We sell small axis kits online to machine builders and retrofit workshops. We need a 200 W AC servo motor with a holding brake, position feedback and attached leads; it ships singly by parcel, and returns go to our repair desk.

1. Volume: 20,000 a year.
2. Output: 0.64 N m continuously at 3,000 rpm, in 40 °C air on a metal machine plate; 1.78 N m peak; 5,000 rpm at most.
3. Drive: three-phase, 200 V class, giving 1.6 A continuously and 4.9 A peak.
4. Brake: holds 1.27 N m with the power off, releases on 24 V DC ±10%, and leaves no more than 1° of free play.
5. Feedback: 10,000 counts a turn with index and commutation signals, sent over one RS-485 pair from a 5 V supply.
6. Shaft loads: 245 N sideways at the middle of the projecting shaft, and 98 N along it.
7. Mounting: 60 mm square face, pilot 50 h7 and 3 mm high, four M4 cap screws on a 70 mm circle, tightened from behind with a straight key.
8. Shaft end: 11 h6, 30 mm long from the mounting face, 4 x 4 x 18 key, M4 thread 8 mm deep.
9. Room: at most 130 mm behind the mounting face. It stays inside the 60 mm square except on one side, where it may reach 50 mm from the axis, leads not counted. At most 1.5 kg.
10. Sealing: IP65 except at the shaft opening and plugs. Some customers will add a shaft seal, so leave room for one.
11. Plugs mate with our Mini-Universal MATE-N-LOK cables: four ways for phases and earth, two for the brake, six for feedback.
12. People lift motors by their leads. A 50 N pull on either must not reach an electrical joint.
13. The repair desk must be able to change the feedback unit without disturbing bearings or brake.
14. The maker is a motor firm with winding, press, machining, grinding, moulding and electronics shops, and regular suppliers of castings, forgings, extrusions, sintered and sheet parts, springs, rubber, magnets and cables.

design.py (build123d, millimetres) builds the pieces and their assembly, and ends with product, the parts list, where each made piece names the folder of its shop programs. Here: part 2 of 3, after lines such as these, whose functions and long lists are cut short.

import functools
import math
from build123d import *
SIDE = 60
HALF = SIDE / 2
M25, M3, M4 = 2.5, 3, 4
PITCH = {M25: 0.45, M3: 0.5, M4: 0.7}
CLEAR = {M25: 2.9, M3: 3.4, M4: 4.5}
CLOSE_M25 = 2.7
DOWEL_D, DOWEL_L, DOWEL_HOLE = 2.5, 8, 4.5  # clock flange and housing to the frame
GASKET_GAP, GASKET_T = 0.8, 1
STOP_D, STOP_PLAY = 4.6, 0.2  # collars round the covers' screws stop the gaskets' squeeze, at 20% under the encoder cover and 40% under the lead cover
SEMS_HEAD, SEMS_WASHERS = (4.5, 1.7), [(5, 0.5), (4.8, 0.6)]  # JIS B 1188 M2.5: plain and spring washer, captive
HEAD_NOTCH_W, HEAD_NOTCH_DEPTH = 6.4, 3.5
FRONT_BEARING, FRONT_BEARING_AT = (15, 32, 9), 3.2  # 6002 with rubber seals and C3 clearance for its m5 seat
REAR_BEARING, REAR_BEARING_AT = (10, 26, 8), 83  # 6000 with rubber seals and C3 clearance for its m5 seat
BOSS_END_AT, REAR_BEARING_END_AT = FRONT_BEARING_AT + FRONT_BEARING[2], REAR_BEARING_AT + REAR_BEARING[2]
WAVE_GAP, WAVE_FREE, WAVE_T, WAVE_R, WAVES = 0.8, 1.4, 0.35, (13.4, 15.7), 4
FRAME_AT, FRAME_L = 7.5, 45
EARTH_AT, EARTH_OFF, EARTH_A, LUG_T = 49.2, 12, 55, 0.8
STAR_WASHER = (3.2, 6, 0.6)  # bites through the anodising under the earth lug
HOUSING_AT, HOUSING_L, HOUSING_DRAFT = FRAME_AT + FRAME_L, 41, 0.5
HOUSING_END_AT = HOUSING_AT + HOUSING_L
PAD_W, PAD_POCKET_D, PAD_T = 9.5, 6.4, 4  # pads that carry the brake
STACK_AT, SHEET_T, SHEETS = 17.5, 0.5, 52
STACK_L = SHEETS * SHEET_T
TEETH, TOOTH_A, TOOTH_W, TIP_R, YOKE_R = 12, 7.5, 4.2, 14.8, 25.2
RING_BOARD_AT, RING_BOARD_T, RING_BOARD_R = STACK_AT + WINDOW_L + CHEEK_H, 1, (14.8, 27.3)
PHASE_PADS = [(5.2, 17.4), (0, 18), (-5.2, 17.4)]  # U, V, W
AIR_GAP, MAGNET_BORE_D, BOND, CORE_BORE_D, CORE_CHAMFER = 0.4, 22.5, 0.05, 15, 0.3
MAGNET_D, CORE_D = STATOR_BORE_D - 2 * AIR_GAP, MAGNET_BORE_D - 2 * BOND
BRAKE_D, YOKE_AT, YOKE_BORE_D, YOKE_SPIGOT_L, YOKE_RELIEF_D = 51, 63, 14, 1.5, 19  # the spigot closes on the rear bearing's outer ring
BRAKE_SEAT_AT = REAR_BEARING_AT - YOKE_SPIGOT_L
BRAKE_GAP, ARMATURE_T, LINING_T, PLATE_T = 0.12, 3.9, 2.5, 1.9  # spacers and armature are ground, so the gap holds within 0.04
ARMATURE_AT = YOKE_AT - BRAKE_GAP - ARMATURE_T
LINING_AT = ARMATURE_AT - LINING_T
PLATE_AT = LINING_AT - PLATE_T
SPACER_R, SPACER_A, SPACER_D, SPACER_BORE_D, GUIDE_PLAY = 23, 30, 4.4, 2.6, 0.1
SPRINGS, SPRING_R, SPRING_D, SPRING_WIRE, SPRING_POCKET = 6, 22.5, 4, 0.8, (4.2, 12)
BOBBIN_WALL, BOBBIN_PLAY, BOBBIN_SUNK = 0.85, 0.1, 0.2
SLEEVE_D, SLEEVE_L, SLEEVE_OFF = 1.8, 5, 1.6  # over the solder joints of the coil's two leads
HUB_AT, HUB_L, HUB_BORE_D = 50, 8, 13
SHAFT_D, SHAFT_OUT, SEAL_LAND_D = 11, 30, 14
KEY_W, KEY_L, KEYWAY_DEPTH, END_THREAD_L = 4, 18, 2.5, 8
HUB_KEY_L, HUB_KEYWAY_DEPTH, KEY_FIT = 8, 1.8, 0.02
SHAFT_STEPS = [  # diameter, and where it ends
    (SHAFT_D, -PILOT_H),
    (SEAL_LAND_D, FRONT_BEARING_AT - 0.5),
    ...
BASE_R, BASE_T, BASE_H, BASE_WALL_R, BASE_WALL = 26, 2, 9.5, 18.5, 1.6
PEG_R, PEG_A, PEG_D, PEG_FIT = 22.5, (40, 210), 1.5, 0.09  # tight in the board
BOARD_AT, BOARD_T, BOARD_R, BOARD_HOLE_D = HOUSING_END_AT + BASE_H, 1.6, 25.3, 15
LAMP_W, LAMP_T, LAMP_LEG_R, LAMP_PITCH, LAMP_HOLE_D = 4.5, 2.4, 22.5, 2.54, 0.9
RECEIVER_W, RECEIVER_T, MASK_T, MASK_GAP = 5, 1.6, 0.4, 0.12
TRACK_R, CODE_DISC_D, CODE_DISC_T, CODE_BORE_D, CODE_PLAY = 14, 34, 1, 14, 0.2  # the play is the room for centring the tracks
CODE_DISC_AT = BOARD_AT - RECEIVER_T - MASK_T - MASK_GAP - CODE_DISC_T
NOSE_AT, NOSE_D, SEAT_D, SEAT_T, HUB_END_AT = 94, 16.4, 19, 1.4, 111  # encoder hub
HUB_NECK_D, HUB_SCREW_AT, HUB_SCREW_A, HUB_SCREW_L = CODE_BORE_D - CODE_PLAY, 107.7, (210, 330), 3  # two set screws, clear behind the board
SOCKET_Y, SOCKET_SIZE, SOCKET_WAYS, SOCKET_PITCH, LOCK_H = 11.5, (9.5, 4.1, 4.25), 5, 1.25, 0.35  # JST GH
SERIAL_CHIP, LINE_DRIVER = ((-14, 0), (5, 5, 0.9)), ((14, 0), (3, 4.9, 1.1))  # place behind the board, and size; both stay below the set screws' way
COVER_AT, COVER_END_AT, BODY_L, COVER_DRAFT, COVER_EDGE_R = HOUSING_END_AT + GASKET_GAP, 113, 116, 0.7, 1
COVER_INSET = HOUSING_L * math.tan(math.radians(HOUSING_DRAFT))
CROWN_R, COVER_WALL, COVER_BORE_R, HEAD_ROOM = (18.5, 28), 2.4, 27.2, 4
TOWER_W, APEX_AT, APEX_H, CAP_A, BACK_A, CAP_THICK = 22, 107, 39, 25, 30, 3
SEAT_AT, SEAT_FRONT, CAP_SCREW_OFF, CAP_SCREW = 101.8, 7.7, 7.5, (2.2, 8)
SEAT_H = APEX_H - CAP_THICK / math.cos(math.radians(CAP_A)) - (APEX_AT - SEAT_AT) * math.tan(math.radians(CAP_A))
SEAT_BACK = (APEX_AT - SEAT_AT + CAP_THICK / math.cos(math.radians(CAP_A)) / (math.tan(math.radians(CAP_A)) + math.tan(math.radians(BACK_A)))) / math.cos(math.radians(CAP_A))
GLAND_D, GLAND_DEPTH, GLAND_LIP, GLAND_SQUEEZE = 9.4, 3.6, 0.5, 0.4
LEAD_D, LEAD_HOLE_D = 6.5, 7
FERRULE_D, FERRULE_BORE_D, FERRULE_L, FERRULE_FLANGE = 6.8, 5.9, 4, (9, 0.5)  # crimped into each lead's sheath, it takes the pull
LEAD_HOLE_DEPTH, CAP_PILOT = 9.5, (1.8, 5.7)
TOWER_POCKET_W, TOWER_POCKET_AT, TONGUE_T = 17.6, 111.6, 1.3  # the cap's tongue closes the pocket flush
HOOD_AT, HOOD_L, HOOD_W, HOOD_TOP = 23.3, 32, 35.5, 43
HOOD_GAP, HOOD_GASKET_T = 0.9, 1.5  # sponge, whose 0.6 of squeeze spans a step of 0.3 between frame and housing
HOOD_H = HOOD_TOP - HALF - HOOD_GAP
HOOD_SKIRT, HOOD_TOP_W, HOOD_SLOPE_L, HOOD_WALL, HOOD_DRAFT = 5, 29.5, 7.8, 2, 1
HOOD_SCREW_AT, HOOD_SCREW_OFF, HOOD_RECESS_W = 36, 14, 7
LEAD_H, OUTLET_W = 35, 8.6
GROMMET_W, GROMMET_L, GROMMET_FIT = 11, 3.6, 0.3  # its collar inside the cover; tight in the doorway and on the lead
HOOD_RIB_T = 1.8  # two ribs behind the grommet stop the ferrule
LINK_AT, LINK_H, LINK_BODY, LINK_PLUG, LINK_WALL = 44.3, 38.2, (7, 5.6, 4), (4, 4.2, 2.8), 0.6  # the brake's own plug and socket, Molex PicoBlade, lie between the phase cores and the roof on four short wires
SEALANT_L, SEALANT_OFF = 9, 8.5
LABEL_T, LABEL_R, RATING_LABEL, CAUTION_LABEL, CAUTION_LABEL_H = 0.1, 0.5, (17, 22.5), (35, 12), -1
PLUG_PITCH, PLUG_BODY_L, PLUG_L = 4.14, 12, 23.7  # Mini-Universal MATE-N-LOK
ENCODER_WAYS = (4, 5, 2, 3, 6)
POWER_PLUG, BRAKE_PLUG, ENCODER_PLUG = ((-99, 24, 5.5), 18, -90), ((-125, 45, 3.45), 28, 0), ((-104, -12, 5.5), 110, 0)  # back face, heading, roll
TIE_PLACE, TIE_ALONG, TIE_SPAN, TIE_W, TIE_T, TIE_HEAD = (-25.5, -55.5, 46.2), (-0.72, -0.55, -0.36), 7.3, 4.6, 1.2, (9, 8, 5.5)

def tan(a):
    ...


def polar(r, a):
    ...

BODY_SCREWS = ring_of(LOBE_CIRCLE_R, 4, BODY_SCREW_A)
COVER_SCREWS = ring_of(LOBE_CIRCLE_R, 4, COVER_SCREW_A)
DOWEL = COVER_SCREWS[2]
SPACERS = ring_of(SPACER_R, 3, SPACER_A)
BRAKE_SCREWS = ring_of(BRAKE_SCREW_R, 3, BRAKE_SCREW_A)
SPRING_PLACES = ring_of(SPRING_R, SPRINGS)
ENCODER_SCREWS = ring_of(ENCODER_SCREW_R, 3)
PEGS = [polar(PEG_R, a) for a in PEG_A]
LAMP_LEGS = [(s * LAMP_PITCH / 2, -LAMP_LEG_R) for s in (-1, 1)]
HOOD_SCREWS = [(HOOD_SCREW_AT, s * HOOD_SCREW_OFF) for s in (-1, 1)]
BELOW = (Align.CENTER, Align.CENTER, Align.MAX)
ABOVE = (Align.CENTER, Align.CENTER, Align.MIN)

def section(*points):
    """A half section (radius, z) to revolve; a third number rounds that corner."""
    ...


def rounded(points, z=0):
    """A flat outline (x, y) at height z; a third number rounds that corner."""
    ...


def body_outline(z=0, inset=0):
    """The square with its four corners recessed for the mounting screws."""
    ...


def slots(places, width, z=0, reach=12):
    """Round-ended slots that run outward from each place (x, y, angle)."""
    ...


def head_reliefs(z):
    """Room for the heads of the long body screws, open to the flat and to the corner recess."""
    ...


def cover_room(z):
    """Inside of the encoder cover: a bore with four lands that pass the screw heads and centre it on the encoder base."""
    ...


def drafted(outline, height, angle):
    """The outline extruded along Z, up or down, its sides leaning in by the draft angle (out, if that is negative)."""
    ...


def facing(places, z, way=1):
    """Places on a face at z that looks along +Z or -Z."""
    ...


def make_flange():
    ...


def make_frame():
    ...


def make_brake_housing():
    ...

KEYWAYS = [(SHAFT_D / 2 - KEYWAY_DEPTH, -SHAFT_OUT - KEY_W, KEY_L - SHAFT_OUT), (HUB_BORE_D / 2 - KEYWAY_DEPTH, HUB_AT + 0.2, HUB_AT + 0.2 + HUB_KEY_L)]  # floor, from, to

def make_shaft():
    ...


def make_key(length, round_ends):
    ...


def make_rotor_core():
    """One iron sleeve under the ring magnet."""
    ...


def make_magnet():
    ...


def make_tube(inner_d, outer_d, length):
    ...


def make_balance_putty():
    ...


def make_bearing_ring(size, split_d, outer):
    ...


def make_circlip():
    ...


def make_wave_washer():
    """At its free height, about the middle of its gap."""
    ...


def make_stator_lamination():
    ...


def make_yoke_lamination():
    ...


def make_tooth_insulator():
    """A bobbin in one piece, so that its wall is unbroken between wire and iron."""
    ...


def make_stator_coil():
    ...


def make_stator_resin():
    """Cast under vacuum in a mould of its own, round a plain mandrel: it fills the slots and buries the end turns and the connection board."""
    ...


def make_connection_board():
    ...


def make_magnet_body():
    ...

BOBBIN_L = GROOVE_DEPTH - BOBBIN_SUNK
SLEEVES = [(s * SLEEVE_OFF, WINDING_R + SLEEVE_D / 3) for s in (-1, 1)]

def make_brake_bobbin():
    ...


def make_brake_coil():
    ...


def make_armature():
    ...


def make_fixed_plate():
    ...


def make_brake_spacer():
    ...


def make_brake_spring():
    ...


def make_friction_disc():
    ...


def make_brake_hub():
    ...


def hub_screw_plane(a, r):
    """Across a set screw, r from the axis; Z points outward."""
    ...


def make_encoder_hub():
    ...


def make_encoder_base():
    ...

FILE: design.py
def make_lamp():
    leg, rise = 0.5, BASE_H - BASE_T + BOARD_T + 0.8
    with BuildPart() as lamp:
        Box(LAMP_W, LAMP_W, LAMP_T, align=ABOVE)
        revolve(section((0, LAMP_T), (1.6, LAMP_T), (1.6, LAMP_T + 1.1, 1), (0, LAMP_T + 1.1)), Axis.Z)
        with facing([(x, y + TRACK_R) for x, y in LAMP_LEGS], 1):
            Box(leg, leg, rise - 1, align=ABOVE)
            Box(leg, LAMP_LEG_R - TRACK_R, leg, align=(Align.CENTER, Align.MIN, Align.MIN))
    return lamp.part


def make_block(x, y, z):
    with BuildPart() as block:
        Box(x, y, z, align=ABOVE)
    return block.part


def make_encoder_board():
    with BuildPart() as board:
        add(make_tube(BOARD_HOLE_D, 2 * BOARD_R, BOARD_T))
        for places, d in ((ENCODER_SCREWS, CLOSE_M25), (PEGS, PEG_D), (LAMP_LEGS, LAMP_HOLE_D)):
            with facing(places, BOARD_T):
                Hole(d / 2)
    return board.part


def make_board_socket():
    w, deep, high = SOCKET_SIZE
    with BuildPart() as socket:
        Box(w, deep, high, align=ABOVE)
        with Locations((0, 0.4, 0.6)):
            Box(w - 2, deep - 0.8, high - 1.3, align=ABOVE, mode=Mode.SUBTRACT)
        with Locations((-w / 2 + 1.3, 0.4, 0.6)):
            Box(0.6, deep - 0.8, 0.6, align=ABOVE)  # key
        with Locations((0, 0.35, high)):
            Box(2.6, 1.4, 0.8, align=BELOW, mode=Mode.SUBTRACT)  # window for the plug's lock
    return socket.part


def make_board_plug():
    w, deep, high = SOCKET_SIZE
    with BuildPart() as plug:
        with Locations((0, 0.8 - deep / 2, 0.6)):
            Box(w - 2, 5.7, high - 1.3, align=(Align.CENTER, Align.MIN, Align.MIN))
        with BuildSketch(Plane.YZ.shift_origin((0, 0, high - 0.7))):
            Polygon((-0.2, 0), (1, 0), (1, LOCK_H), (0.8, LOCK_H), align=None)  # the lock's barb
        extrude(amount=1.2, both=True)
        with Locations((-w / 2 + 1.3, 0.4, 0.6)):
            Box(0.6, deep - 0.8, 1.2, mode=Mode.SUBTRACT)
        with BuildSketch(Plane((0, 6.5 - deep / 2, high / 2), x_dir=(1, 0, 0), z_dir=(0, 1, 0))):
            with GridLocations(SOCKET_PITCH, 0, SOCKET_WAYS, 1):
                Rectangle(1, 1.2)
        extrude(amount=-2.5, mode=Mode.SUBTRACT)
    return plug.part


# ---------------------------------------------------------------- Covers and seals
def seat_plane(along=0):
    """The cap's seat on the cable tower, in the cover's coordinates: X across, Y down the slope, Z along the lead."""
    up = Vector(0, math.cos(math.radians(CAP_A)), -math.sin(math.radians(CAP_A)))
    return Plane(Vector(0, SEAT_H, SEAT_AT - COVER_AT) + up * along, x_dir=(1, 0, 0), z_dir=up)


def tower_holes():
    """The grommet's seat, the lead's hole and two pilot holes."""
    with BuildPart() as holes:  # drilled, as no slide runs at this slant
        Cylinder(GLAND_D / 2, GLAND_DEPTH, align=BELOW)
        Cylinder(LEAD_HOLE_D / 2, LEAD_HOLE_DEPTH, align=BELOW)
        with GridLocations(2 * CAP_SCREW_OFF, 0, 2, 1):
            Cylinder(CAP_PILOT[0] / 2, CAP_PILOT[1], align=BELOW)
    return holes.part


def tower_pockets():
    """Cores from the top that keep the tower's walls even: behind the grommet, before each screw, and in the lead's way. The cap closes them."""
    inner, outer, back = GLAND_D / 2 + 1.2, TOWER_POCKET_W / 2, SEAT_AT - TOWER_POCKET_AT
    side = [(outer, back, 0.5), (outer, -4.2, 0.5), (inner, -4.2, 0.5), (2.6, -7, 0.5)]
    outlines = [[*side, *[(-x, y, r) for x, y, r in side[::-1]]], *[[(s * inner, 1.9, 0.5), (s * outer, 1.9, 0.5), (s * outer, 5, 0.5), (s * inner, 5, 0.5)] for s in (-1, 1)]]
    cores = [drafted(rounded(outline), 12, -0.6) for outline in outlines]
    lead_way = drafted(rounded([(3, -3.2, 1.2), (3, -0.6, 1.2), (-3, -0.6, 1.2), (-3, -3.2, 1.2)], -3), 15, -0.6)
    with BuildPart() as pockets:
        with Locations(Plane((0, COVER_BORE_R + 0.9, SEAT_AT - COVER_AT), x_dir=(1, 0, 0), z_dir=(0, 1, 0))):
            add([*cores, lead_way])
    return pockets.part


def cover_hollow():
    deep, top = COVER_END_AT - COVER_AT - COVER_WALL, BODY_L - COVER_AT - COVER_WALL
    with BuildPart() as hollow:
        add(drafted(cover_room(0), top, COVER_DRAFT))
        revolve(section((CROWN_R[0] - 0.4, top), (CROWN_R[1], deep - 0.1), (CROWN_R[1], top)), Axis.Z, mode=Mode.SUBTRACT)
    return hollow.part


def cover_shell():
    length, top = COVER_END_AT - COVER_AT, BODY_L - COVER_AT
    seat = lambda z: SEAT_H + (z + COVER_AT - SEAT_AT) * tan(CAP_A)
    ridge = SEAT_AT - COVER_AT + SEAT_BACK * math.cos(math.radians(CAP_A))
    with BuildPart() as tower:
        with BuildSketch():
            Rectangle(TOWER_W + 2 * top * tan(COVER_DRAFT), 2 * (APEX_H + 1))
        extrude(amount=top, taper=COVER_DRAFT)
        with BuildSketch(Plane.ZY):
            Polygon((0, 0), (top, 0), (top, seat(ridge) - (top - ridge) * tan(BACK_A)), (ridge, seat(ridge)), (0, seat(0)), align=None)
        extrude(amount=TOWER_W, both=True, mode=Mode.INTERSECT)
        fillet(tower.edges().group_by(Axis.Z)[-1].filter_by(lambda e: e.center().Y > 1), 0.6)
    with BuildPart() as shell:
        add(drafted(body_outline(0, COVER_INSET), length, COVER_DRAFT))
        fillet(shell.edges().group_by(Axis.Z)[-1], COVER_EDGE_R)
        revolve(section((0, length), (CROWN_R[1], length), (CROWN_R[0], top), (0, top)), Axis.Z)
        add(tower.part)
        with facing(COVER_SCREWS, 0):
            Cylinder(STOP_D / 2, GASKET_GAP, align=BELOW)
    return shell.part


def cover_cores():
    """Room for the heads of the body screws, and blind holes behind them that thin the lobes."""
    length = COVER_END_AT - COVER_AT
    with BuildPart() as cores:
        add(drafted(head_reliefs(HEAD_ROOM), -HEAD_ROOM, -1))
        with facing(BODY_SCREWS, HEAD_ROOM):
            Cone(1.7, 1.5, length - HEAD_ROOM - 3, align=ABOVE)
    return cores.part


def cover_screw_holes():
    with BuildPart() as holes:
        with facing(COVER_SCREWS, -GASKET_GAP):
            Cone(CLEAR[M25] / 2, CLEAR[M25] / 2 + 0.18, COVER_END_AT - HOUSING_END_AT, align=ABOVE)
    return holes.part


def make_encoder_cover():
    holes = seat_plane() * tower_holes()
    with BuildPart() as cover:
        add(cover_shell())
        add(cover_hollow(), mode=Mode.SUBTRACT)
        add(cover_cores(), mode=Mode.SUBTRACT)
        add(cover_screw_holes(), mode=Mode.SUBTRACT)
        add(tower_pockets(), mode=Mode.SUBTRACT)
        add(holes, mode=Mode.SUBTRACT)
    return cover.part


def make_cable_cap():
    with BuildPart() as cap:
        with BuildSketch(Plane.YZ):
            Polygon((-SEAT_BACK, 0), (SEAT_FRONT, 0), (SEAT_FRONT - CAP_THICK * tan(CAP_A), CAP_THICK), (CAP_THICK / tan(CAP_A + BACK_A) - SEAT_BACK, CAP_THICK), align=None)
        extrude(amount=TOWER_W, both=True)
        with BuildSketch():
            Rectangle(TOWER_W + 0.3, 2 * TOWER_W)
        extrude(amount=CAP_THICK, taper=1, mode=Mode.INTERSECT)
        fillet(cap.edges().group_by(Axis.Z)[-1], 0.5)
        with BuildSketch(Plane.YZ):
            Polygon((-SEAT_BACK, 0), (-SEAT_BACK - TONGUE_T / tan(CAP_A + BACK_A), -TONGUE_T), (0.6 - SEAT_BACK, -TONGUE_T), (1.2 - SEAT_BACK, 0), align=None)
        extrude(amount=TOWER_POCKET_W / 2 - 0.2, both=True)
        Cone(GLAND_D / 2 - 0.25, GLAND_D / 2 - 0.1, GLAND_LIP, align=BELOW)  # presses the grommet
        with Locations((0, 0, CAP_THICK)):
            Cone(LEAD_HOLE_D / 2, LEAD_HOLE_D / 2 + 0.1, CAP_THICK + GLAND_LIP, align=BELOW, mode=Mode.SUBTRACT)
        with facing([(s * CAP_SCREW_OFF, 0) for s in (-1, 1)], CAP_THICK):
            Cone(1.25, 1.3, CAP_THICK, align=BELOW, mode=Mode.SUBTRACT)
    return cap.part


def make_encoder_grommet():
    return make_tube(LEAD_D, GLAND_D - 0.1, GLAND_DEPTH - GLAND_LIP - FERRULE_FLANGE[1] + GLAND_SQUEEZE)


def make_ferrule():
    """As crimped; its flange faces the way that the lead is pulled."""
    (d, t), r, bore = FERRULE_FLANGE, FERRULE_D / 2, FERRULE_BORE_D / 2
    with BuildPart() as ferrule:
        revolve(section((LEAD_D / 2, 0), (d / 2, 0), (d / 2, -t), (r, -t), (r, -FERRULE_L), (bore, -FERRULE_L), (bore, -t)), Axis.Z)
    return ferrule.part


def make_cover_gasket():
    with BuildPart() as gasket:
        extrude(body_outline(0, COVER_INSET), GASKET_T, dir=(0, 0, 1))
        extrude(cover_room(0), GASKET_T, dir=(0, 0, 1), mode=Mode.SUBTRACT)
        extrude(head_reliefs(0), GASKET_T, dir=(0, 0, 1), mode=Mode.SUBTRACT)
        with facing(COVER_SCREWS, GASKET_T):
            Hole((STOP_D + STOP_PLAY) / 2)
    return gasket.part


# The lead cover's own X runs back from its front face, and its Z up from its gasket.
HOOD_HOLES = [(x - HOOD_AT, y) for x, y in HOOD_SCREWS]
HOOD_BOSS = (HOOD_WALL + GROMMET_L, HOOD_SCREW_AT - HOOD_AT + HOOD_RECESS_W / 2 + 1.6, HOOD_SCREW_OFF - HOOD_RECESS_W / 2 - 1.6)  # from, to, inner face
OUTLET_Z = LEAD_H - HALF - HOOD_GAP


def hood_opening(z=0):
    """Inside of the lead cover, with the screw bosses and the two ribs that stand between grommet and ferrule."""
    (a, b, c), w, back = HOOD_BOSS, HOOD_W / 2 - HOOD_WALL, HOOD_L - HOOD_WALL
    rib, tip = a + HOOD_RIB_T, LEAD_HOLE_D / 2
    side = [(HOOD_WALL, w, 0.8), (a + 2, w, 0.8), (a + 2, c + 2.5, 0.8), (a, c, 0.8), (a, tip, 0.3), (rib, tip, 0.3), (rib, c - 1.5, 0.8), (rib + 2, c, 0.8), (b, c, 1.5), (b, w, 0.8), (back, w, 0.8)]
    return rounded([*[(x, -y, r) for x, y, r in side], *side[::-1]], z)


def hood_roof(wall):
    """All that lies under the leaning sides and the sloping back, that far inside the skin."""
    lean, slope = (HOOD_W - HOOD_TOP_W) / 2 / (HOOD_H - HOOD_SKIRT), HOOD_SLOPE_L / (HOOD_H - HOOD_SKIRT)
    y = lambda z: HOOD_W / 2 - HOOD_SKIRT * tan(HOOD_DRAFT) - (z - HOOD_SKIRT) * lean - wall * math.hypot(1, lean)
    x = lambda z: HOOD_L - HOOD_SKIRT * tan(HOOD_DRAFT) - (z - HOOD_SKIRT) * slope - wall * math.hypot(1, slope)
    top = HOOD_H - wall
    with BuildPart() as roof:
        with BuildSketch(Plane.YZ):
            Polygon((-y(0), 0), (y(0), 0), (y(top), top), (-y(top), top), align=None)
        extrude(amount=2 * HOOD_L, both=True)
        with BuildSketch(Plane.XZ):
            Polygon((-1, 0), (x(0), 0), (x(top), top), (-1, top), align=None)
        extrude(amount=HOOD_W, both=True, mode=Mode.INTERSECT)
    return roof.part


def outlet_outline(width, x):
    """A round-topped doorway about the lead."""
    with BuildSketch(Plane.YZ.offset(x)) as door:
        with Locations((0, OUTLET_Z)):
            Circle(width / 2)
        Polygon((-width / 2 - 0.1, 0), (width / 2 + 0.1, 0), (width / 2, OUTLET_Z), (-width / 2, OUTLET_Z), align=None)
        Rectangle(2 * width, width, align=(Align.CENTER, Align.MAX), mode=Mode.SUBTRACT)
    return door.sketch


def hood_skin():
    with BuildPart() as skin:
        with BuildSketch():
            RectangleRounded(HOOD_L, HOOD_W, 0.9, align=(Align.MIN, Align.CENTER))
        extrude(amount=HOOD_H, taper=HOOD_DRAFT)
        add(hood_roof(0), mode=Mode.INTERSECT)
        fillet(skin.edges().group_by(Axis.Z)[-1].filter_by(GeomType.LINE).sort_by(SortBy.LENGTH)[-4:], 0.6)
    return skin.part


def hood_hollow():
    """The room for the cores, the screw holes and the lead's doorway."""
    with BuildPart() as hollow:
        add(drafted(hood_opening(), HOOD_H, HOOD_DRAFT))
        add(hood_roof(HOOD_WALL), mode=Mode.INTERSECT)
        with facing(HOOD_HOLES, -HOOD_GAP):
            Cone(CLEAR[M25] / 2 + 0.03, CLEAR[M25] / 2 - 0.03, HOOD_SKIRT + HOOD_GAP, align=ABOVE)
        extrude(outlet_outline(OUTLET_W, -1), HOOD_WALL + 2, dir=(1, 0, 0))
    return hollow.part


def make_lead_cover():
    recesses = slots([(x, y, math.copysign(90, y)) for x, y in HOOD_HOLES], HOOD_RECESS_W - 0.2, HOOD_SKIRT)
    with BuildPart() as cover:
        add(hood_skin())
        with facing(HOOD_HOLES, 0):
            Cylinder(STOP_D / 2, HOOD_GAP, align=BELOW)
        add(hood_hollow(), mode=Mode.SUBTRACT)
        add(drafted(recesses, HOOD_H, -1), mode=Mode.SUBTRACT)
    return cover.part


def make_lead_gasket():
    with BuildPart() as gasket:
        with BuildSketch():
            RectangleRounded(HOOD_L, HOOD_W, 0.9, align=(Align.MIN, Align.CENTER))
            with Locations(*HOOD_HOLES):
                Circle((STOP_D + STOP_PLAY) / 2, mode=Mode.SUBTRACT)
        extrude(amount=HOOD_GASKET_T)
        extrude(hood_opening(), HOOD_GASKET_T, dir=(0, 0, 1), mode=Mode.SUBTRACT)
        with Locations((HOOD_WALL, 0)):
            Box(GROMMET_L + HOOD_RIB_T, GROMMET_W + 1, HOOD_GASKET_T, align=(Align.MIN, Align.CENTER, Align.MIN))  # the grommet stands on this
    return gasket.part


def make_lead_grommet():
    with BuildPart() as grommet:
        extrude(outlet_outline(OUTLET_W + GROMMET_FIT, 0.4), HOOD_WALL, dir=(1, 0, 0))
        extrude(outlet_outline(GROMMET_W, HOOD_WALL + 0.1), GROMMET_L - 0.2, dir=(1, 0, 0))
        with BuildSketch(Plane.YZ):
            with Locations((0, OUTLET_Z)):
                Circle((LEAD_D - GROMMET_FIT) / 2)
        extrude(amount=HOOD_L, mode=Mode.SUBTRACT)
    return grommet.part


def make_sealant():
    """The dab of compound on the cover's top joint."""
    with BuildPart() as dab:
        with BuildSketch():
            SlotOverall(SEALANT_L, 2.4)
        extrude(amount=0.9)
        fillet(dab.edges().group_by(Axis.Z)[-1], 0.7)
    return dab.part


def make_label(size):
    with BuildPart() as label:
        with BuildSketch():
            RectangleRounded(*size, LABEL_R)
        extrude(amount=LABEL_T)
    return label.part


def make_rating_label():
    return make_label(RATING_LABEL)


def make_caution_label():
    return make_label(CAUTION_LABEL)


# ---------------------------------------------------------------- Screws, plugs and tie
def shank(d, length, tip=0.12):
    return [(0, -length), (d / 2 - tip * d, -length), (d / 2, tip * d - length), (d / 2, 0)]


def make_cap_screw(d, length):
    head, key = {M25: (4.5, 2), M3: (5.5, 2.5)}[d]
    with BuildPart() as screw:
        revolve(section(*shank(d, length), (head / 2, 0), (head / 2, 0.9 * d), (head / 2 - 0.1 * d, d), (0, d)), Axis.Z)
        with BuildSketch(Plane.XY.offset(d)):
            RegularPolygon(key / 2, 6, major_radius=False)
        extrude(amount=-0.55 * d, mode=Mode.SUBTRACT)
    return screw.part


def make_pan_screw(d, length, head, high, washers=(), tip=0.12):
    """Cross-recessed; washers: (diameter, thickness) of those that are captive under its head, within its length."""
    under, z = [], 0
    for washer_d, t in washers:
        under += [(washer_d / 2, z), (washer_d / 2, z + t - 0.1), (d / 2 + 0.4, z + t - 0.1), (d / 2 + 0.4, z + t)]
        z += t
    point = shank(d, length - z) if tip < 0.2 else [(0, -length), (0.2, -length), (d / 2, 0.8 * d - length), (d / 2, 0)]
    with BuildPart() as screw:
        revolve(section(*point, *under, (head / 2, z), (head / 2, z + high, 0.55 * high), (0, z + high)), Axis.Z)
        with BuildSketch(Plane.XY.offset(z + high)):
            Rectangle(0.55 * head, 0.13 * head)
            Rectangle(0.13 * head, 0.55 * head)
        extrude(amount=-0.6 * high, mode=Mode.SUBTRACT)
    return screw.part


def make_set_screw(d, length):
    with BuildPart() as screw:
        revolve(section(*shank(d, length), (0, 0)), Axis.Z)
        with BuildSketch():
            RegularPolygon(d / 4, 6, major_radius=False)
        extrude(amount=-0.4 * d, mode=Mode.SUBTRACT)
    return screw.part


def make_dowel():
    with BuildPart() as dowel:
        Cylinder(DOWEL_D / 2, DOWEL_L, align=ABOVE)
        chamfer(dowel.edges().filter_by(GeomType.CIRCLE), 0.25)
    return dowel.part


LUG_L, LUG_BARREL_R = 9.5, 1.3


def make_earth_lug():
    with BuildPart() as lug:
        with BuildSketch():
            Circle(2.75)
            Rectangle(LUG_L - 3, 2, align=(Align.MIN, Align.CENTER))
            Circle(1.6, mode=Mode.SUBTRACT)
        extrude(amount=LUG_T)
        with Locations(Location((LUG_L - 2, 0, LUG_BARREL_R), (0, 90, 0))):
            Cylinder(LUG_BARREL_R, 4)
            Cylinder(0.75, 4, mode=Mode.SUBTRACT)
    return lug.part


def plug_ways(columns, rows):
    """The contacts in the order of their numbers."""
    return [(((columns - 1) / 2 - c) * PLUG_PITCH, (r - (rows - 1) / 2) * PLUG_PITCH) for r in range(rows) for c in range(columns)]


def make_plug(columns, rows):
    """Wires enter at x = 0; the contacts stand in silos, the first of which is square as a key, and the latch is on top."""
    w, h, ways = columns * PLUG_PITCH + 1.5, rows * PLUG_PITCH + 1.5, plug_ways(columns, rows)
    with BuildPart() as plug:
        with BuildSketch(Plane.YZ):
            RectangleRounded(w, h, 0.5)
        extrude(amount=PLUG_BODY_L)
        with BuildSketch(Plane.YZ):
            RectangleRounded(w + 1.2, h + 1.2, 0.5)
        extrude(amount=1)
        with BuildSketch(Plane.YZ):
            with Locations(*ways):
                RectangleRounded(3.6, 3.6, 1.2)
            with Locations(ways[0]):
                Rectangle(3.6, 3.6)
        extrude(amount=PLUG_L)
        with BuildSketch(Plane.XZ.shift_origin((0, 0, h / 2))):
            Polygon((9, -0.2), (11, -0.2), (11, 2), (16.5, 2), (16.5, 1), (17.5, 1), (19, 3), (9, 3.2), (3.5, 4.4), (3.5, 3.4), (9, 2), align=None)
        extrude(amount=1.7, both=True)
        for x, deep in ((0, 6), (PLUG_L, -8)):
            with BuildSketch(Plane.YZ.offset(x)):
                with Locations(*ways):
                    Circle(1.3)
            extrude(amount=deep, mode=Mode.SUBTRACT)
    return plug.part


def link_wire_holes(x, deep):
    with BuildPart() as holes:
        with BuildSketch(Plane.YZ.offset(x)):
            with GridLocations(SOCKET_PITCH, 0, 2, 1):
                Rectangle(1.05, 1.2)
        extrude(amount=deep)
    return holes.part


def make_link_plug():
    """Its tip is at x = 0 and its wires leave toward +X; a notched corner keys it and a bump locks it."""
    length, w, h = LINK_PLUG
    with BuildPart() as plug:
        Box(length, w, h, align=(Align.MIN, Align.CENTER, Align.CENTER))
        with BuildSketch(Plane.XZ.shift_origin((0, 0, h / 2))):
            Polygon((0.6, 0), (1.8, 0), (1.8, LOCK_H), (1.6, LOCK_H), align=None)
        extrude(amount=0.9, both=True)
        with Locations((0, w / 2, -h / 2)):
            Box(2 * length, 1, 1, mode=Mode.SUBTRACT)
        add(link_wire_holes(length, -2), mode=Mode.SUBTRACT)
    return plug.part


def make_link_socket():
    (length, w, h), (_, inner_w, inner_h) = LINK_BODY, LINK_PLUG
    mouth = LINK_PLUG[0] - 1
    with BuildPart() as socket:
        with Locations((mouth, 0, 0)):
            Box(length, w, h, align=(Align.MAX, Align.CENTER, Align.CENTER))
        Box(mouth, inner_w, inner_h, align=(Align.MIN, Align.CENTER, Align.CENTER), mode=Mode.SUBTRACT)
        with Locations((0, inner_w / 2, -inner_h / 2)):
            Box(2 * mouth, 1, 1)
        with Locations((1.15, 0, h / 2)):
            Box(1.4, 2, 2 * LINK_WALL, mode=Mode.SUBTRACT)  # window for the plug's lock
        add(link_wire_holes(mouth - length, 2), mode=Mode.SUBTRACT)
    return socket.part


def make_cable_tie():
    with BuildPart() as tie:
        with BuildSketch(Plane.XY.offset(-TIE_W / 2)):
            SlotCenterToCenter(TIE_SPAN, LEAD_D + 0.2 + 2 * TIE_T)
            SlotCenterToCenter(TIE_SPAN, LEAD_D + 0.2, mode=Mode.SUBTRACT)
        extrude(amount=TIE_W)
        with BuildSketch(Plane((TIE_SPAN / 2 + 3.5, LEAD_D / 2 + 0.2, 0), x_dir=(0, 0, 1), z_dir=(0, 1, 0))):
            RectangleRounded(*TIE_HEAD[:2], 1.8)
        extrude(amount=TIE_HEAD[2])
        fillet(tie.faces().sort_by(Axis.Y)[-1].edges(), 0.6)
    return tie.part


# ---------------------------------------------------------------- Places
MOTOR = Plane((0, 0, HALF), x_dir=(0, 1, 0), z_dir=(1, 0, 0)).location


def at(z, place=(0, 0), turn=0):
    """On the motor's axes, z behind the mounting face."""
    return MOTOR * Pos(*place, z) * Rot(0, 0, turn)


def forward(z, place=(0, 0), turn=0):
    """The same, with the piece's Z toward the output end."""
    return at(z, place, turn) * Rot(180, 0, 0)


def on_seat(along, across=0):
    return at(COVER_AT) * seat_plane(along).location * Pos(across, 0)


def plug_place(plug):
    return Pos(*plug[0]) * Rot(0, 0, plug[1]) * Rot(plug[2], 0, 0)


def side_label_place(side):
    """On the cover's drafted side, between the screw relief and the far lobe."""
    back = RATING_LABEL[0] / 2 + 0.5  # the label on the +y side mirrors the other
    off = HALF - COVER_INSET - back * tan(COVER_DRAFT)
    return Plane((COVER_AT + back, side * off, HALF - side * 1), x_dir=(1, -side * tan(COVER_DRAFT), 0), z_dir=(tan(COVER_DRAFT), side, 0)).location


HOOD = Pos(HOOD_AT, 0, SIDE + HOOD_GAP)
POWER_FERRULE = HOOD * Pos(HOOD_BOSS[0] + HOOD_RIB_T + HOOD_H * tan(HOOD_DRAFT) * 0.7, 0, OUTLET_Z) * Rot(0, -90, 0)
ENCODER_FERRULE = on_seat(FERRULE_FLANGE[1] - GLAND_DEPTH)
LINK = Pos(LINK_AT, -1, HALF + LINK_H) * Rot(0, 0, -90)
LUG = Pos(EARTH_AT, EARTH_OFF, SIDE + STAR_WASHER[2]) * Rot(0, 0, 180 + EARTH_A)
SOCKET = at(BOARD_AT + BOARD_T, (0, SOCKET_Y))
TIE = Plane(TIE_PLACE, x_dir=Vector(TIE_ALONG).cross(Vector(TIE_ALONG).cross(Vector(-0.15, 0.2, 0.95))), z_dir=TIE_ALONG).location
TOOTH_ANGLES = [TOOTH_A + 360 * k / TEETH for k in range(TEETH)]
SQUEEZE = (GASKET_T - GASKET_GAP) / 2


# ---------------------------------------------------------------- Leads
def spot(place, *local):
    return (place * Pos(*local)).position


def heading(place, *local):
    return spot(place, *local) - place.position


def cable(d, finish, *stations):
    """Each station is a point, or a point and the way the cable runs there."""
    points = [Vector(s[0] if len(s) == 2 else s) for s in [s if isinstance(s, tuple) else tuple(s) for s in stations]]
    through = []
    for k, (station, point) in enumerate(zip(stations, points)):
        given = isinstance(station, tuple) and len(station) == 2
        way = Vector(station[1]) if given else (points[k + 1] - point).normalized() + (point - points[k - 1]).normalized()
        through.append(["frame", [round(v, 2) for v in point], [round(v, 3) for v in way.normalized()]])
    return {"d": d, "finish": finish, "through": through}


def tails(sheath_end, plug, ways, cores):
    """The cores from the end of a sheath to their contacts."""
    (end, way), place = sheath_end, plug_place(plug)
    out = heading(place, 1, 0, 0)
    return [cable(d, finish, (Vector(end) + heading(place, 0, y, z) * 0.45, way), (spot(place, -1, y, z), out), (spot(place, 5.5, y, z), out)) for (d, finish), (y, z) in zip(cores, ways)]

def leads():
    ahead, back, up = (-1, 0, 0), (1, 0, 0), (0, 0, 1)
    lead_z, sheath_x, bend = HALF + LEAD_H, spot(POWER_FERRULE, 0, 0, -FERRULE_L).X + 0.5, 4.3
    phases = [(1.4, "red plastic"), (1.4, "white plastic"), (1.4, "blue plastic")]
    earth, brake = (1.4, "#7fb030 plastic"), (1, "yellow plastic")
    signals = [(0.9, f"{colour} plastic") for colour in ("white", "black", "#7fb8e0", "#7a4a9c", "grey")]  # 5 V, 0 V, data +, data -, shield: ways 1 to 5 of the board's socket, counted from +y
    power_sleeve, power_end = ((-103.5, -29.5, 17), (-0.55, 0.82, -0.1)), ((-118, 3, 13.5), (-0.1, 0.99, -0.12))
    encoder_sleeve, encoder_end = ((-84, -34, 14.5), (-0.68, 0.6, -0.42)), ((-94, -25, 9), (-0.64, 0.7, -0.32))
    exit_way, sheath_depth = heading(on_seat(0), 0, 0, 1), FERRULE_FLANGE[1] - GLAND_DEPTH - FERRULE_L - 0.2
    down, left, right = (0, 0, -1), (0, -1, 0), (0, 1, 0)
    out = [
        cable(LEAD_D, "black rubber", ((sheath_x, 0, lead_z), ahead), ((HOOD_AT - 1, 0, lead_z), ahead), (9, -3, 64.5), (-4, -13, 63.5), (-11.5, -23, 61), (-16.5, -45.5, 49.5),
              (spot(TIE, TIE_SPAN / 2, 0, 0), TIE_ALONG), (-43.5, -69, 30.5), (-57, -71, 24.5), (-73, -66, 21.5), (-88.5, -53, 19.5), power_sleeve),
        cable(LEAD_D + 1, "black rubber", power_sleeve, power_end),
        cable(LEAD_D, "black rubber", (spot(on_seat(sheath_depth)), exit_way), (spot(on_seat(CAP_THICK)), exit_way), ((87, -3, 75.5), (-0.92, -0.28, 0.27)), (65, -10.5, 78.7), (38, -23, 76.5), (5.5, -40.5, 65.5),
              (spot(TIE, -TIE_SPAN / 2, 0, 0), TIE_ALONG), (-42.5, -59.5, 41), (-60.5, -50, 30.5), encoder_sleeve),
        cable(LEAD_D + 1, "black rubber", encoder_sleeve, encoder_end),
    ]
    board_x, notch_x = RING_BOARD_AT + RING_BOARD_T, HOUSING_AT - 1.5
    for core, (y, r) in zip(phases, PHASE_PADS):
        out.append(cable(*core, ((board_x - RING_BOARD_T + 0.1, y, HALF + r), back), ((board_x, y, HALF + r), back), ((board_x + bend - 0.6, y, HALF + r + bend - 0.6), up), ((notch_x, y, HALF + r + bend + 5), up),
                         ((notch_x, y, lead_z - bend), up), ((notch_x - bend, y, lead_z), ahead), ((sheath_x, y * 0.35, lead_z), ahead)))
    loop_x, loop_y, loop_z = 46.3, -10, SIDE + 2  # the earth core makes a loop, so that it is the last to come taut
    out.append(cable(*earth, (spot(LUG, LUG_L - 3.5, 0, LUG_BARREL_R), heading(LUG, 1, 0, 0)), (spot(LUG, LUG_L, 0, LUG_BARREL_R), heading(LUG, 1, 0, 0)), ((loop_x - bend, -3, loop_z - 0.5), left),
                     ((loop_x - bend, loop_y, loop_z - 0.5), left), ((loop_x, loop_y - bend, loop_z), back), ((loop_x + bend, loop_y, loop_z + 0.5), right), ((loop_x, loop_y + bend, loop_z + 1.1), ahead),
                     ((sheath_x, 0, lead_z - 1.8), ahead)))
    link_z, low = HALF + LINK_H, HALF + SPACER_R + 0.4
    for (y, r), s in zip(SLEEVES, (-1, 1)):
        sleeve_x, way = YOKE_AT + BOBBIN_SUNK + (BOBBIN_L - SLEEVE_L) / 2, s * SOCKET_PITCH / 2
        plug_end, socket_end, turn = spot(LINK, LINK_PLUG[0], way), spot(LINK, LINK_PLUG[0] - 1 - LINK_BODY[0], way), 3.7
        out.append(cable(*brake, ((sleeve_x, y, HALF + r), ahead), ((ARMATURE_AT + 1, way - 1.5, low), ahead), ((PLATE_AT, way - 1.5, low), ahead), ((notch_x, way - 2.6, low + 3.6), up),
                         ((notch_x, way - 2.6, SIDE + 0.5), up), ((notch_x + 0.4, way - 5.6, link_z - 3.6), (0, -0.8, 0.6)), ((LINK_AT + 3.4, way - 9.2, link_z - 1.2), (-0.95, 0, 0.3)),
                         (plug_end, right), (spot(LINK, LINK_PLUG[0] - 1.5, way), right)))
        out.append(cable(*brake, (socket_end - Vector(0, 1.5, 0), right), (socket_end, right), ((LINK_AT - turn, socket_end.Y + turn + way, link_z), ahead),
                         ((sheath_x, 1.2 + way, lead_z + 1.7), (-0.7, -0.65, -0.3))))
    for k, core in enumerate(reversed(signals)):  # a spare loop lets the plug be put in before the cover goes on
        y, x = (k - (SOCKET_WAYS - 1) / 2) * SOCKET_PITCH, BOARD_AT + BOARD_T + 2 + 0.9 * k
        loop = [((x, y + 7, HALF + 22), (0, 1, -0.2)), ((x, y + 16, HALF + 14), down), ((x, y + 12, HALF + 10), left), ((x, y + 8, HALF + 14), up), ((x - 0.5 * k, y + 4, HALF + 20), left)]
        out.append(cable(*core, (spot(on_seat(0, y * 0.8)), -exit_way), (spot(on_seat(sheath_depth, y * 0.8)), -exit_way), *loop,
                         (spot(SOCKET, y, 4.7, SOCKET_SIZE[2] / 2), down), (spot(SOCKET, y, 2.2, SOCKET_SIZE[2] / 2), down)))
    out += tails(power_end, POWER_PLUG, plug_ways(2, 2), [*phases, earth])
    out += tails(power_end, BRAKE_PLUG, plug_ways(2, 1), [brake, brake])
    out += tails(encoder_end, ENCODER_PLUG, [plug_ways(3, 2)[way - 1] for way in ENCODER_WAYS], signals)
    return out


def copies(name, count, first=1):
    return [f"{name}-{k}" for k in range(first, first + count)]


def put(names, way, travel, **more):
    return {"put": [names] if isinstance(names, str) else names, "from": list(way), "travel": travel, **more}


if __name__ == "__main__":
    stator_lamination, yoke_lamination, ferrule, hub_screw = make_stator_lamination(), make_yoke_lamination(), make_ferrule(), make_set_screw(M3, HUB_SCREW_L)
    insulator, coil, spring, spacer, dowel = make_tooth_insulator(), make_stator_coil(), make_brake_spring(), make_brake_spacer(), make_dowel()
    flange_screw, housing_screw, brake_screw, plate_screw = make_cap_screw(M3, 12), make_cap_screw(M3, 50), make_cap_screw(M3, 10), make_cap_screw(M25, 12)
    cover_screw, board_screw = make_pan_screw(M25, 25, *SEMS_HEAD, SEMS_WASHERS), make_pan_screw(M25, 16, 5, 2.1)
    hood_screw, cap_screw, rating_label = make_pan_screw(M25, 10, *SEMS_HEAD, SEMS_WASHERS), make_pan_screw(*CAP_SCREW, 4.2, 1.8, tip=0.8), make_rating_label()

    assembly = Compound(children=[
        at(FRAME_AT) * make_frame(),  # Frame-1
        at(0) * make_flange(),  # Flange-1
        at(HOUSING_AT) * make_brake_housing(),  # Brake housing-1
        *[at(z - DOWEL_L / 2, DOWEL) * dowel for z in (FRAME_AT, HOUSING_AT)],  # Dowel
        *[forward(HEAD_NOTCH_DEPTH, p) * flange_screw for p in BODY_SCREWS],  # Flange screw
        *[at(HOUSING_END_AT, p) * housing_screw for p in BODY_SCREWS],  # Housing screw
        *[at(STACK_AT + k * SHEET_T, turn=TOOTH_A) * stator_lamination for k in range(SHEETS)],  # Stator lamination
        *[at(STACK_AT + k * SHEET_T, turn=TOOTH_A) * yoke_lamination for k in range(SHEETS)],  # Yoke lamination
        *[at(STACK_AT, turn=a) * insulator for a in TOOTH_ANGLES],  # Tooth insulator
        *[at(STACK_AT, turn=a) * coil for a in TOOTH_ANGLES],  # Stator coil
        at(STACK_AT) * make_stator_resin(),  # Stator resin-1
        at(RING_BOARD_AT) * make_connection_board(),  # Connection board-1
        at(0) * make_shaft(),  # Shaft-1
        at(-SHAFT_OUT, (0, KEYWAYS[0][0])) * make_key(KEY_L, 1),  # Output key-1
        at(KEYWAYS[1][1], (0, KEYWAYS[1][0])) * make_key(HUB_KEY_L, 2),  # Hub key-1
        at(STACK_AT) * make_rotor_core(),  # Rotor core-1
        at(STACK_AT) * make_magnet(),  # Magnet-1
        at(STACK_AT + STACK_L, (0, (CORE_D + CORE_BORE_D) / 4)) * make_balance_putty(),  # Balance putty-1
        at(FRONT_BEARING_AT) * make_bearing_ring(FRONT_BEARING, 20.4, False),  # Front bearing inner-1
        at(FRONT_BEARING_AT) * make_bearing_ring(FRONT_BEARING, 20.4, True),  # Front bearing outer-1
        at(REAR_BEARING_END_AT) * make_circlip(),  # Circlip-1
        at(REAR_BEARING_AT) * make_bearing_ring(REAR_BEARING, 15.1, False),  # Rear bearing inner-1
        at(REAR_BEARING_AT) * make_bearing_ring(REAR_BEARING, 15.1, True),  # Rear bearing outer-1
        at(FRONT_BEARING_AT - WAVE_GAP) * make_wave_washer(),  # Wave washer-1
        at(YOKE_AT) * make_magnet_body(),  # Magnet body-1
        at(YOKE_AT + BOBBIN_SUNK) * make_brake_bobbin(),  # Brake bobbin-1
        at(YOKE_AT + BOBBIN_SUNK) * make_brake_coil(),  # Brake coil-1
        *[at(YOKE_AT - BRAKE_GAP, p) * spring for p in SPRING_PLACES],  # Brake spring
        at(ARMATURE_AT) * make_armature(),  # Armature-1
        at(LINING_AT) * make_friction_disc(),  # Friction disc-1
        at(HUB_AT) * make_brake_hub(),  # Brake hub-1
        at(PLATE_AT) * make_fixed_plate(),  # Fixed plate-1
        *[at(LINING_AT, p) * spacer for p in SPACERS],  # Brake spacer
        *[forward(PLATE_AT, p) * plate_screw for p in SPACERS],  # Plate screw
        *[at(BRAKE_SEAT_AT + PAD_T, p) * brake_screw for p in BRAKE_SCREWS],  # Brake screw
        at(HOUSING_END_AT) * make_encoder_base(),  # Encoder base-1
        at(HOUSING_END_AT + BASE_T, (0, -TRACK_R)) * make_lamp(),  # Encoder lamp-1
        at(NOSE_AT) * make_encoder_hub(),  # Encoder hub-1
        at(CODE_DISC_AT) * make_tube(CODE_BORE_D, CODE_DISC_D, CODE_DISC_T),  # Code disc-1
        *[at(NOSE_AT) * hub_screw_plane(a, SHAFT_STEPS[-1][0] / 2 + HUB_SCREW_L).location * hub_screw for a in HUB_SCREW_A],  # Hub screw
        at(BOARD_AT) * make_encoder_board(),  # Encoder board-1
        forward(BOARD_AT, (0, -TRACK_R)) * make_block(RECEIVER_W, RECEIVER_W, RECEIVER_T),  # Encoder receiver-1
        forward(BOARD_AT - RECEIVER_T, (0, -TRACK_R)) * make_block(RECEIVER_W, RECEIVER_W, MASK_T),  # Encoder mask-1
        at(BOARD_AT + BOARD_T, SERIAL_CHIP[0]) * make_block(*SERIAL_CHIP[1]),  # Serial chip-1
        at(BOARD_AT + BOARD_T, LINE_DRIVER[0]) * make_block(*LINE_DRIVER[1]),  # Line driver-1
        SOCKET * make_board_socket(),  # Board socket-1
        SOCKET * make_board_plug(),  # Board plug-1
        *[at(BOARD_AT + BOARD_T, p) * board_screw for p in ENCODER_SCREWS],  # Board screw
        at(HOUSING_END_AT - SQUEEZE) * make_cover_gasket(),  # Cover gasket-1
        at(COVER_AT) * make_encoder_cover(),  # Encoder cover-1
        *[at(COVER_END_AT, p) * cover_screw for p in COVER_SCREWS],  # Cover screw
        *[place * ferrule for place in (POWER_FERRULE, ENCODER_FERRULE)],  # Lead ferrule
        ENCODER_FERRULE * Pos(0, 0, -GLAND_SQUEEZE / 2) * make_encoder_grommet(),  # Encoder grommet-1
        on_seat(0) * make_cable_cap(),  # Cable cap-1
        *[on_seat(CAP_THICK, s * CAP_SCREW_OFF) * cap_screw for s in (-1, 1)],  # Cap screw
        Pos(EARTH_AT, EARTH_OFF, SIDE) * make_tube(*STAR_WASHER),  # Earth washer-1
        LUG * make_earth_lug(),  # Earth lug-1
        LUG * Pos(0, 0, LUG_T) * make_pan_screw(M3, 5, 5.6, 2.4),  # Earth screw-1
        LINK * make_link_socket(),  # Brake link socket-1
        LINK * make_link_plug(),  # Brake link plug-1
        Pos(HOOD_AT, 0, SIDE - (HOOD_GASKET_T - HOOD_GAP) / 2) * make_lead_gasket(),  # Lead gasket-1
        HOOD * make_lead_grommet(),  # Lead grommet-1
        HOOD * make_lead_cover(),  # Lead cover-1
        *[HOOD * Pos(*p, HOOD_SKIRT) * hood_screw for p in HOOD_HOLES],  # Lead cover screw
        *[Pos(HOUSING_END_AT - 1.3, s * SEALANT_OFF, SIDE - COVER_INSET) * Rot(0, 0, 90) * make_sealant() for s in (-1, 1)],  # Sealant
        *[side_label_place(side) * rating_label for side in (-1, 1)],  # Rating label
        at(BODY_L, (0, CAUTION_LABEL_H)) * make_caution_label(),  # Caution label-1
        plug_place(POWER_PLUG) * make_plug(2, 2),  # Power plug-1
        plug_place(BRAKE_PLUG) * make_plug(2, 1),  # Brake plug-1
        plug_place(ENCODER_PLUG) * make_plug(3, 2),  # Encoder plug-1
        TIE * make_cable_tie(),  # Cable tie-1
    ])

    FRONT, REAR, TOP = (-1, 0, 0), (1, 0, 0), (0, 0, 1)
    CAP_WAY = [round(v, 4) for v in heading(on_seat(0), 0, 0, 1)]
    star_sheets, yoke_sheets = copies("Stator lamination", SHEETS), copies("Yoke lamination", SHEETS)
    insulators, coils, springs = copies("Tooth insulator", TEETH), copies("Stator coil", TEETH), copies("Brake spring", SPRINGS)
    black, cast = "#26272b plastic", "#a9a6a0 cast aluminium"

    def made(folder, material, finish, **more):
        return {"folder": folder, "material": material, "finish": finish, **more}

    def outward(a):
        return (0, *(round(v, 4) for v in polar(1, a)))

    def pack(name, sheets):
        return {"group": name, "steps": [{"put": sheets[:1]}, *[put(sheet, REAR, 2) for sheet in sheets[1:]]]}

    def sems(length):
        thread = {"male": True, "d": M25, "pitch": PITCH[M25], "from": [0, 0, 0], "to": [0, 0, sum(t for _, t in SEMS_WASHERS) - length]}
        return {"bought": f"pan head screw with captive spring and plain washers JIS B 1188 M2.5 x {length}", "material": "bolt steel 23MnB4", "finish": "blackened steel", "threads": [thread]}

    product = {
        "name": "AC servo motor, 200 W, with holding brake and encoder (Omron R88M-G20030H-BS2)",
        "yearly": 20000,
        "pieces": {
            "Frame": made("frame", "aluminium 6063-T6", "aluminium"),
            "Flange": made("flange", "aluminium A380", cast),
            "Brake housing": made("brake_housing", "aluminium A380", cast),
            "Shaft": made("shaft", "steel C45", "steel"),
            "Stator lamination": made("stator_lamination", "electrical steel M400-50A", "steel"),
            "Yoke lamination": made("yoke_lamination", "electrical steel M400-50A", "steel"),
            "Rotor core": made("rotor_core", "sintered steel", "steel"),
            "Tooth insulator": made("tooth_insulator", "PBT-GF30 V0", "white plastic"),
            "Connection board": made("connection_board", "FR4", "green plastic"),
            "Magnet body": made("magnet_body", "sintered steel", "blackened steel"),  # soft-magnetic iron powder
            "Brake bobbin": made("brake_bobbin", "PBT-GF30 V0", "white plastic"),
            "Brake spring": made("brake_spring", "spring steel", "steel"),
            "Armature": made("armature", "steel DC01", "nickel"),
            "Fixed plate": made("fixed_plate", "steel DC01", "nickel"),
            "Friction disc": made("friction_disc", "bakelite", "#5a4632 plastic"),  # phenolic-bonded lining with a friction of 0.3 or more
            "Brake hub": made("brake_hub", "sintered steel", "steel"),
            "Brake spacer": made("brake_spacer", "free-cutting steel 11SMnPb30", "zinc steel"),
            "Encoder hub": made("encoder_hub", "aluminium 6061-T6", "aluminium"),
            "Encoder base": made("encoder_base", "PBT-GF30 V0", black),
            "Encoder board": made("encoder_board", "FR4", "green plastic"),
            "Encoder cover": made("encoder_cover", "PBT-GF30 V0", black),
            "Cable cap": made("cable_cap", "PBT-GF30 V0", black),
            "Lead cover": made("lead_cover", "PBT-GF30 V0", black),
            "Cover gasket": made("cover_gasket", "rubber NBR", "#d8dad4 rubber"),
            "Lead gasket": made("lead_gasket", "foam", "#d8dad4 rubber"),  # closed-cell silicone sponge
            "Lead grommet": made("lead_grommet", "rubber NBR", "#d8dad4 rubber"),
            "Encoder grommet": made("encoder_grommet", "rubber NBR", "black rubber"),
            "Rating label": made("rating_label", "PET", "white plastic"),
            "Caution label": made("caution_label", "PET", "white plastic"),
            "Stator coil": {"bought": "enamelled copper winding wire 0.44 mm class F, 84 turns in layers, 0.71 ohm", "material": "copper", "finish": "copper", "grams": 8.6},
            "Stator resin": {"bought": "epoxy potting resin, class F", "material": "resin", "finish": "clear", "grams": 20},
            "Magnet": {"bought": "radially oriented NdFeB ring magnet N40SH 27.6 x 22.5 x 26, 8 poles skewed 15 deg, nickel plated", "finish": "nickel", "grams": 39},
            "Balance putty": {"bought": "epoxy balancing putty", "material": "resin", "finish": "#3f6fb0 plastic", "grams": 0.01},
            "Brake coil": {"bought": "enamelled copper winding wire 0.21 mm class F, 1310 turns, 67 ohm, brake coil 24 V 9 W with two sleeved leads", "material": "copper", "finish": "copper", "grams": 42},
            "Front bearing inner": {"bought": "ball bearing 6002-2RS C3, 15 x 32 x 9", "material": "bearing steel 100Cr6", "finish": "steel"},  # both bearings are 2RS, whose seals close the gap between the rings
            "Front bearing outer": {"bought": "ball bearing 6002-2RS C3, 15 x 32 x 9", "material": "bearing steel 100Cr6", "finish": "steel"},
            "Rear bearing inner": {"bought": "ball bearing 6000-2RS C3, 10 x 26 x 8", "material": "bearing steel 100Cr6", "finish": "steel"},
            "Rear bearing outer": {"bought": "ball bearing 6000-2RS C3, 10 x 26 x 8", "material": "bearing steel 100Cr6", "finish": "steel"},
            "Circlip": {"bought": "circlip DIN 471 10 x 1", "material": "spring steel", "finish": "blackened steel", "flexible": True},
            "Wave washer": {"bought": "wave washer for a 32 mm bearing, 31.4 x 26.8 x 0.35, four waves, free height 1.4", "material": "spring steel", "finish": "blackened steel", "flexible": True},
            "Output key": {"bought": "parallel key DIN 6885 AB 4 x 4 x 18", "material": "steel C45", "finish": "steel"},
            "Hub key": {"bought": "parallel key DIN 6885 A 4 x 4 x 8", "material": "steel C45", "finish": "steel"},
            "Code disc": {"bought": "glass code disc 34 x 14 x 1, 2500 lines with index and 8-pole tracks", "material": "glass", "finish": "clear", "grams": 1.9},
            "Encoder mask": {"bought": "glass encoder reticle 5 x 5, 2500 lines", "material": "glass", "finish": "clear", "grams": 0.03},
            "Encoder receiver": {"bought": "optical encoder receiver chip, 6 channels, 5 V", "finish": "black plastic", "grams": 0.1},
            "Encoder lamp": {"bought": "infrared side-looking LED with collimating lens, 850 nm 20 mA", "finish": "clear", "grams": 0.2},
            "Serial chip": {"bought": "microcontroller with quadrature decoder and serial port, 5 V, QFN 5 x 5", "finish": "black plastic", "grams": 0.07},
            "Line driver": {"bought": "RS-485 transceiver, 5 V, 10 Mbit/s, MSOP-8", "finish": "black plastic", "grams": 0.03},
            "Board socket": {"bought": "JST GH socket SM05B-GHS-TB, 5 ways 1 A", "material": "PA6", "finish": "#e8e2c8 plastic", "grams": 0.2},
            "Board plug": {"bought": "JST GH plug GHR-05V-S with crimp contacts, 5 ways 1 A", "material": "PA6", "finish": "white plastic", "grams": 0.2},
            "Brake link socket": {"bought": "Molex PicoBlade wire-to-wire housing 51047-0200 with crimp pins, 2 ways 1 A", "material": "PA6", "finish": "#e8e2c8 plastic", "grams": 0.15},
            "Brake link plug": {"bought": "Molex PicoBlade plug 51021-0200 with crimp contacts, 2 ways 1 A", "material": "PA6", "finish": "white plastic", "grams": 0.08},
            "Lead ferrule": {"bought": "flanged crimp ferrule, cord anchorage for a 6.5 mm sheath", "material": "brass C260", "finish": "tin"},
            "Power plug": {"bought": "Mini-Universal MATE-N-LOK plug 172167-1 with pin contacts, 4 ways 600 V 9 A", "material": "PA6", "finish": "#e9e7cc plastic", "grams": 2.4},
            "Brake plug": {"bought": "Mini-Universal MATE-N-LOK plug 172165-1 with pin contacts, 2 ways 600 V 9 A", "material": "PA6", "finish": "#e9e7cc plastic", "grams": 1.3},
            "Encoder plug": {"bought": "Mini-Universal MATE-N-LOK plug 172168-1 with pin contacts, 6 ways", "material": "PA6", "finish": "#e9e7cc plastic", "grams": 3.3},
            "Earth washer": {"bought": "serrated lock washer DIN 6798 A 3.2", "material": "spring steel", "finish": "zinc steel"},
            "Earth lug": {"bought": "crimp ring terminal R1.25-3, earth", "material": "copper", "finish": "tin"},
            "Cable tie": {"bought": "nylon cable tie 4.6 mm, cut off", "material": "PA6", "finish": "#dcdedc plastic", "grams": 0.6},
            "Sealant": {"bought": "liquid gasket compound", "material": "silicone", "finish": "#b9b96a rubber", "grams": 0.02},
            "Dowel": {"bought": "ISO2338 2.5x8"},
            "Flange screw": {"bought": "ISO4762 M3x12 with locking patch", "finish": "blackened steel"},
            "Housing screw": {"bought": "ISO4762 M3x50 with locking patch", "finish": "blackened steel"},
            "Brake screw": {"bought": "ISO4762 M3x10 with locking patch", "finish": "blackened steel"},
            "Hub screw": {"bought": "ISO4026 M3x3", "finish": "blackened steel"},
            "Plate screw": {"bought": "ISO4762 M2.5x12 with locking patch", "finish": "blackened steel"},
            "Board screw": {"bought": "ISO7045 M2.5x16 with locking patch"},
            "Earth screw": {"bought": "ISO7045 M3x5"},
            "Lead cover screw": sems(10),
            "Cap screw": {"bought": "TAPPING 2.2x8", "finish": "blackened steel"},
            "Cover screw": sems(25),
        },
        "bodies": {
            "frame": ["Frame-1"],
            "rotor": ["Shaft-1", "Output key-1", "Hub key-1", "Rotor core-1", "Magnet-1", "Balance putty-1", "Front bearing inner-1", "Rear bearing inner-1", "Circlip-1",
                      "Brake hub-1", "Friction disc-1", "Encoder hub-1", "Code disc-1", *copies("Hub screw", 2)],  # the friction disc also floats along its splines
            "armature": ["Armature-1"],
        },
        "joins": [
            *[[a, b, "press"] for sheets in (star_sheets, yoke_sheets) for a, b in zip(sheets, sheets[1:])],  # peg in pit, stacked in the die
            *[[star, yoke, "press"] for star, yoke in zip(star_sheets, yoke_sheets)],
            *[[sheet, "Frame-1", "press"] for sheet in yoke_sheets],  # a shrink fit: the frame is heated to 180 C
            *[[name, bobbin, "tie"] for name, bobbin in zip(coils, insulators)],
            *[[name, "Connection board-1", "solder"] for name in coils],
            *[["Stator resin-1", name, "glue"] for name in [star_sheets[-1], yoke_sheets[-1], "Connection board-1", *coils]],
            ["Rotor core-1", "Shaft-1", "press"],  # on a knurl
            *[[name, "Rotor core-1", "glue"] for name in ("Magnet-1", "Balance putty-1")],
            *[[name, "Shaft-1", "press"] for name in ("Front bearing inner-1", "Rear bearing inner-1", "Brake hub-1", "Output key-1", "Hub key-1")],
            *[[name, "Frame-1", "press"] for name in copies("Dowel", 2)],
            *[[name, "Frame-1", "glue"] for name in ("Flange-1", "Brake housing-1")],  # liquid gasket that only seals, and is wiped over the step under the lead gasket: the screws hold
            ["Circlip-1", "Shaft-1", "snap"],
            ["Brake coil-1", "Brake bobbin-1", "tie"],
            ["Brake bobbin-1", "Magnet body-1", "glue"],
            ["Code disc-1", "Encoder hub-1", "glue"],
            ["Encoder lamp-1", "Encoder base-1", "glue"],
            *[[name, "Encoder board-1", "solder"] for name in ("Encoder lamp-1", "Encoder receiver-1", "Serial chip-1", "Line driver-1", "Board socket-1")],
            ["Encoder mask-1", "Encoder receiver-1", "glue"],
            ["Board plug-1", "Board socket-1", "snap"],
            ["Encoder board-1", "Encoder base-1", "press"],
            ["Brake link plug-1", "Brake link socket-1", "snap"],
            *[[name, "Brake housing-1", "glue"] for name in copies("Sealant", 2)],
            *[[name, "Encoder cover-1", "glue"] for name in ("Rating label-1", "Rating label-2", "Caution label-1")],
        ],
        "joints": [
            {"name": "shaft", "type": "hinge", "on": "frame", "moves": "rotor", "at": [0, 0, HALF], "axis": [1, 0, 0], "after": {"brake release": BRAKE_GAP}},
            {"name": "brake release", "type": "slide", "on": "frame", "moves": "armature", "at": [ARMATURE_AT, 0, HALF], "axis": [1, 0, 0], "range": [0, BRAKE_GAP]},  # the coil pulls, the springs return
        ],
        "stops": [{"joint": "brake release", "at": 0, "between": ["Armature-1", "Friction disc-1"]}, {"joint": "brake release", "at": BRAKE_GAP, "between": ["Armature-1", "Magnet body-1"]}],
        "springs": [{"copy": name, "from": ["frame", list(spot(at(YOKE_AT + SPRING_POCKET[1], p)))], "to": ["armature", list(spot(at(YOKE_AT - BRAKE_GAP, p)))]} for name, p in zip(springs, SPRING_PLACES)],
        "drives": [{"joint": "shaft", "by": ["Stator coil-1", "Magnet-1"], "rated": 0.64, "peak": 1.78, "speed": 5000 * 6, "brake": True}],
        "tools": [{"on": "Shaft-1", "at": [-SHAFT_OUT / 2, 0, HALF], "payload_kg": 25}],  # the rated radial load of 245 N
        # Supplies, all from the amplifier's cabinet, whose stop button opens the mains contactor and the brake relay:
        #   phases U, V, W, 200 V class, 1.6 A rated and 4.9 A peak, fused and limited in the amplifier: power plug, power lead (0.5 mm2), connection board, 12 coils in star
        #   earth: power plug, power lead, ring lug on the frame
        #   24 V DC, 0.36 A: brake plug, two yellow cores of the power lead, brake link under the lead cover, brake coil; without it the springs hold the shaft
        #   5 V DC, 0.15 A at most, with the RS-485 pair and the shield: encoder plug, encoder lead, board plug, encoder board, lamp, receiver, serial chip and line driver
        "cables": leads(),
        "order": [
            pack("star", star_sheets), pack("yoke", yoke_sheets),
            *[{"group": f"bobbin {k}", "steps": [{"put": [bobbin]}, {"put": [name], "in_place": "wound"}]} for k, (bobbin, name) in enumerate(zip(insulators, coils), 1)],
            {"group": "stator", "steps": [
                {"put": ["@star"]}, *[put(f"@bobbin {k}", outward(a), 15) for k, a in enumerate(TOOTH_ANGLES, 1)], put("@yoke", FRONT, 35), put("Connection board-1", REAR, 10),
                {"put": ["Stator resin-1"], "in_place": "poured"}]},  # in its mould, once the phase cores are soldered in
            {"group": "rotor", "steps": [
                {"put": ["Shaft-1"]}, put("Rotor core-1", REAR, 95), put("Magnet-1", REAR, 95), put("Balance putty-1", REAR, 70), put("Hub key-1", TOP, 15), put("Brake hub-1", REAR, 65),
                put(["Front bearing inner-1", "Front bearing outer-1"], FRONT, 45)]},  # pressed by its inner ring
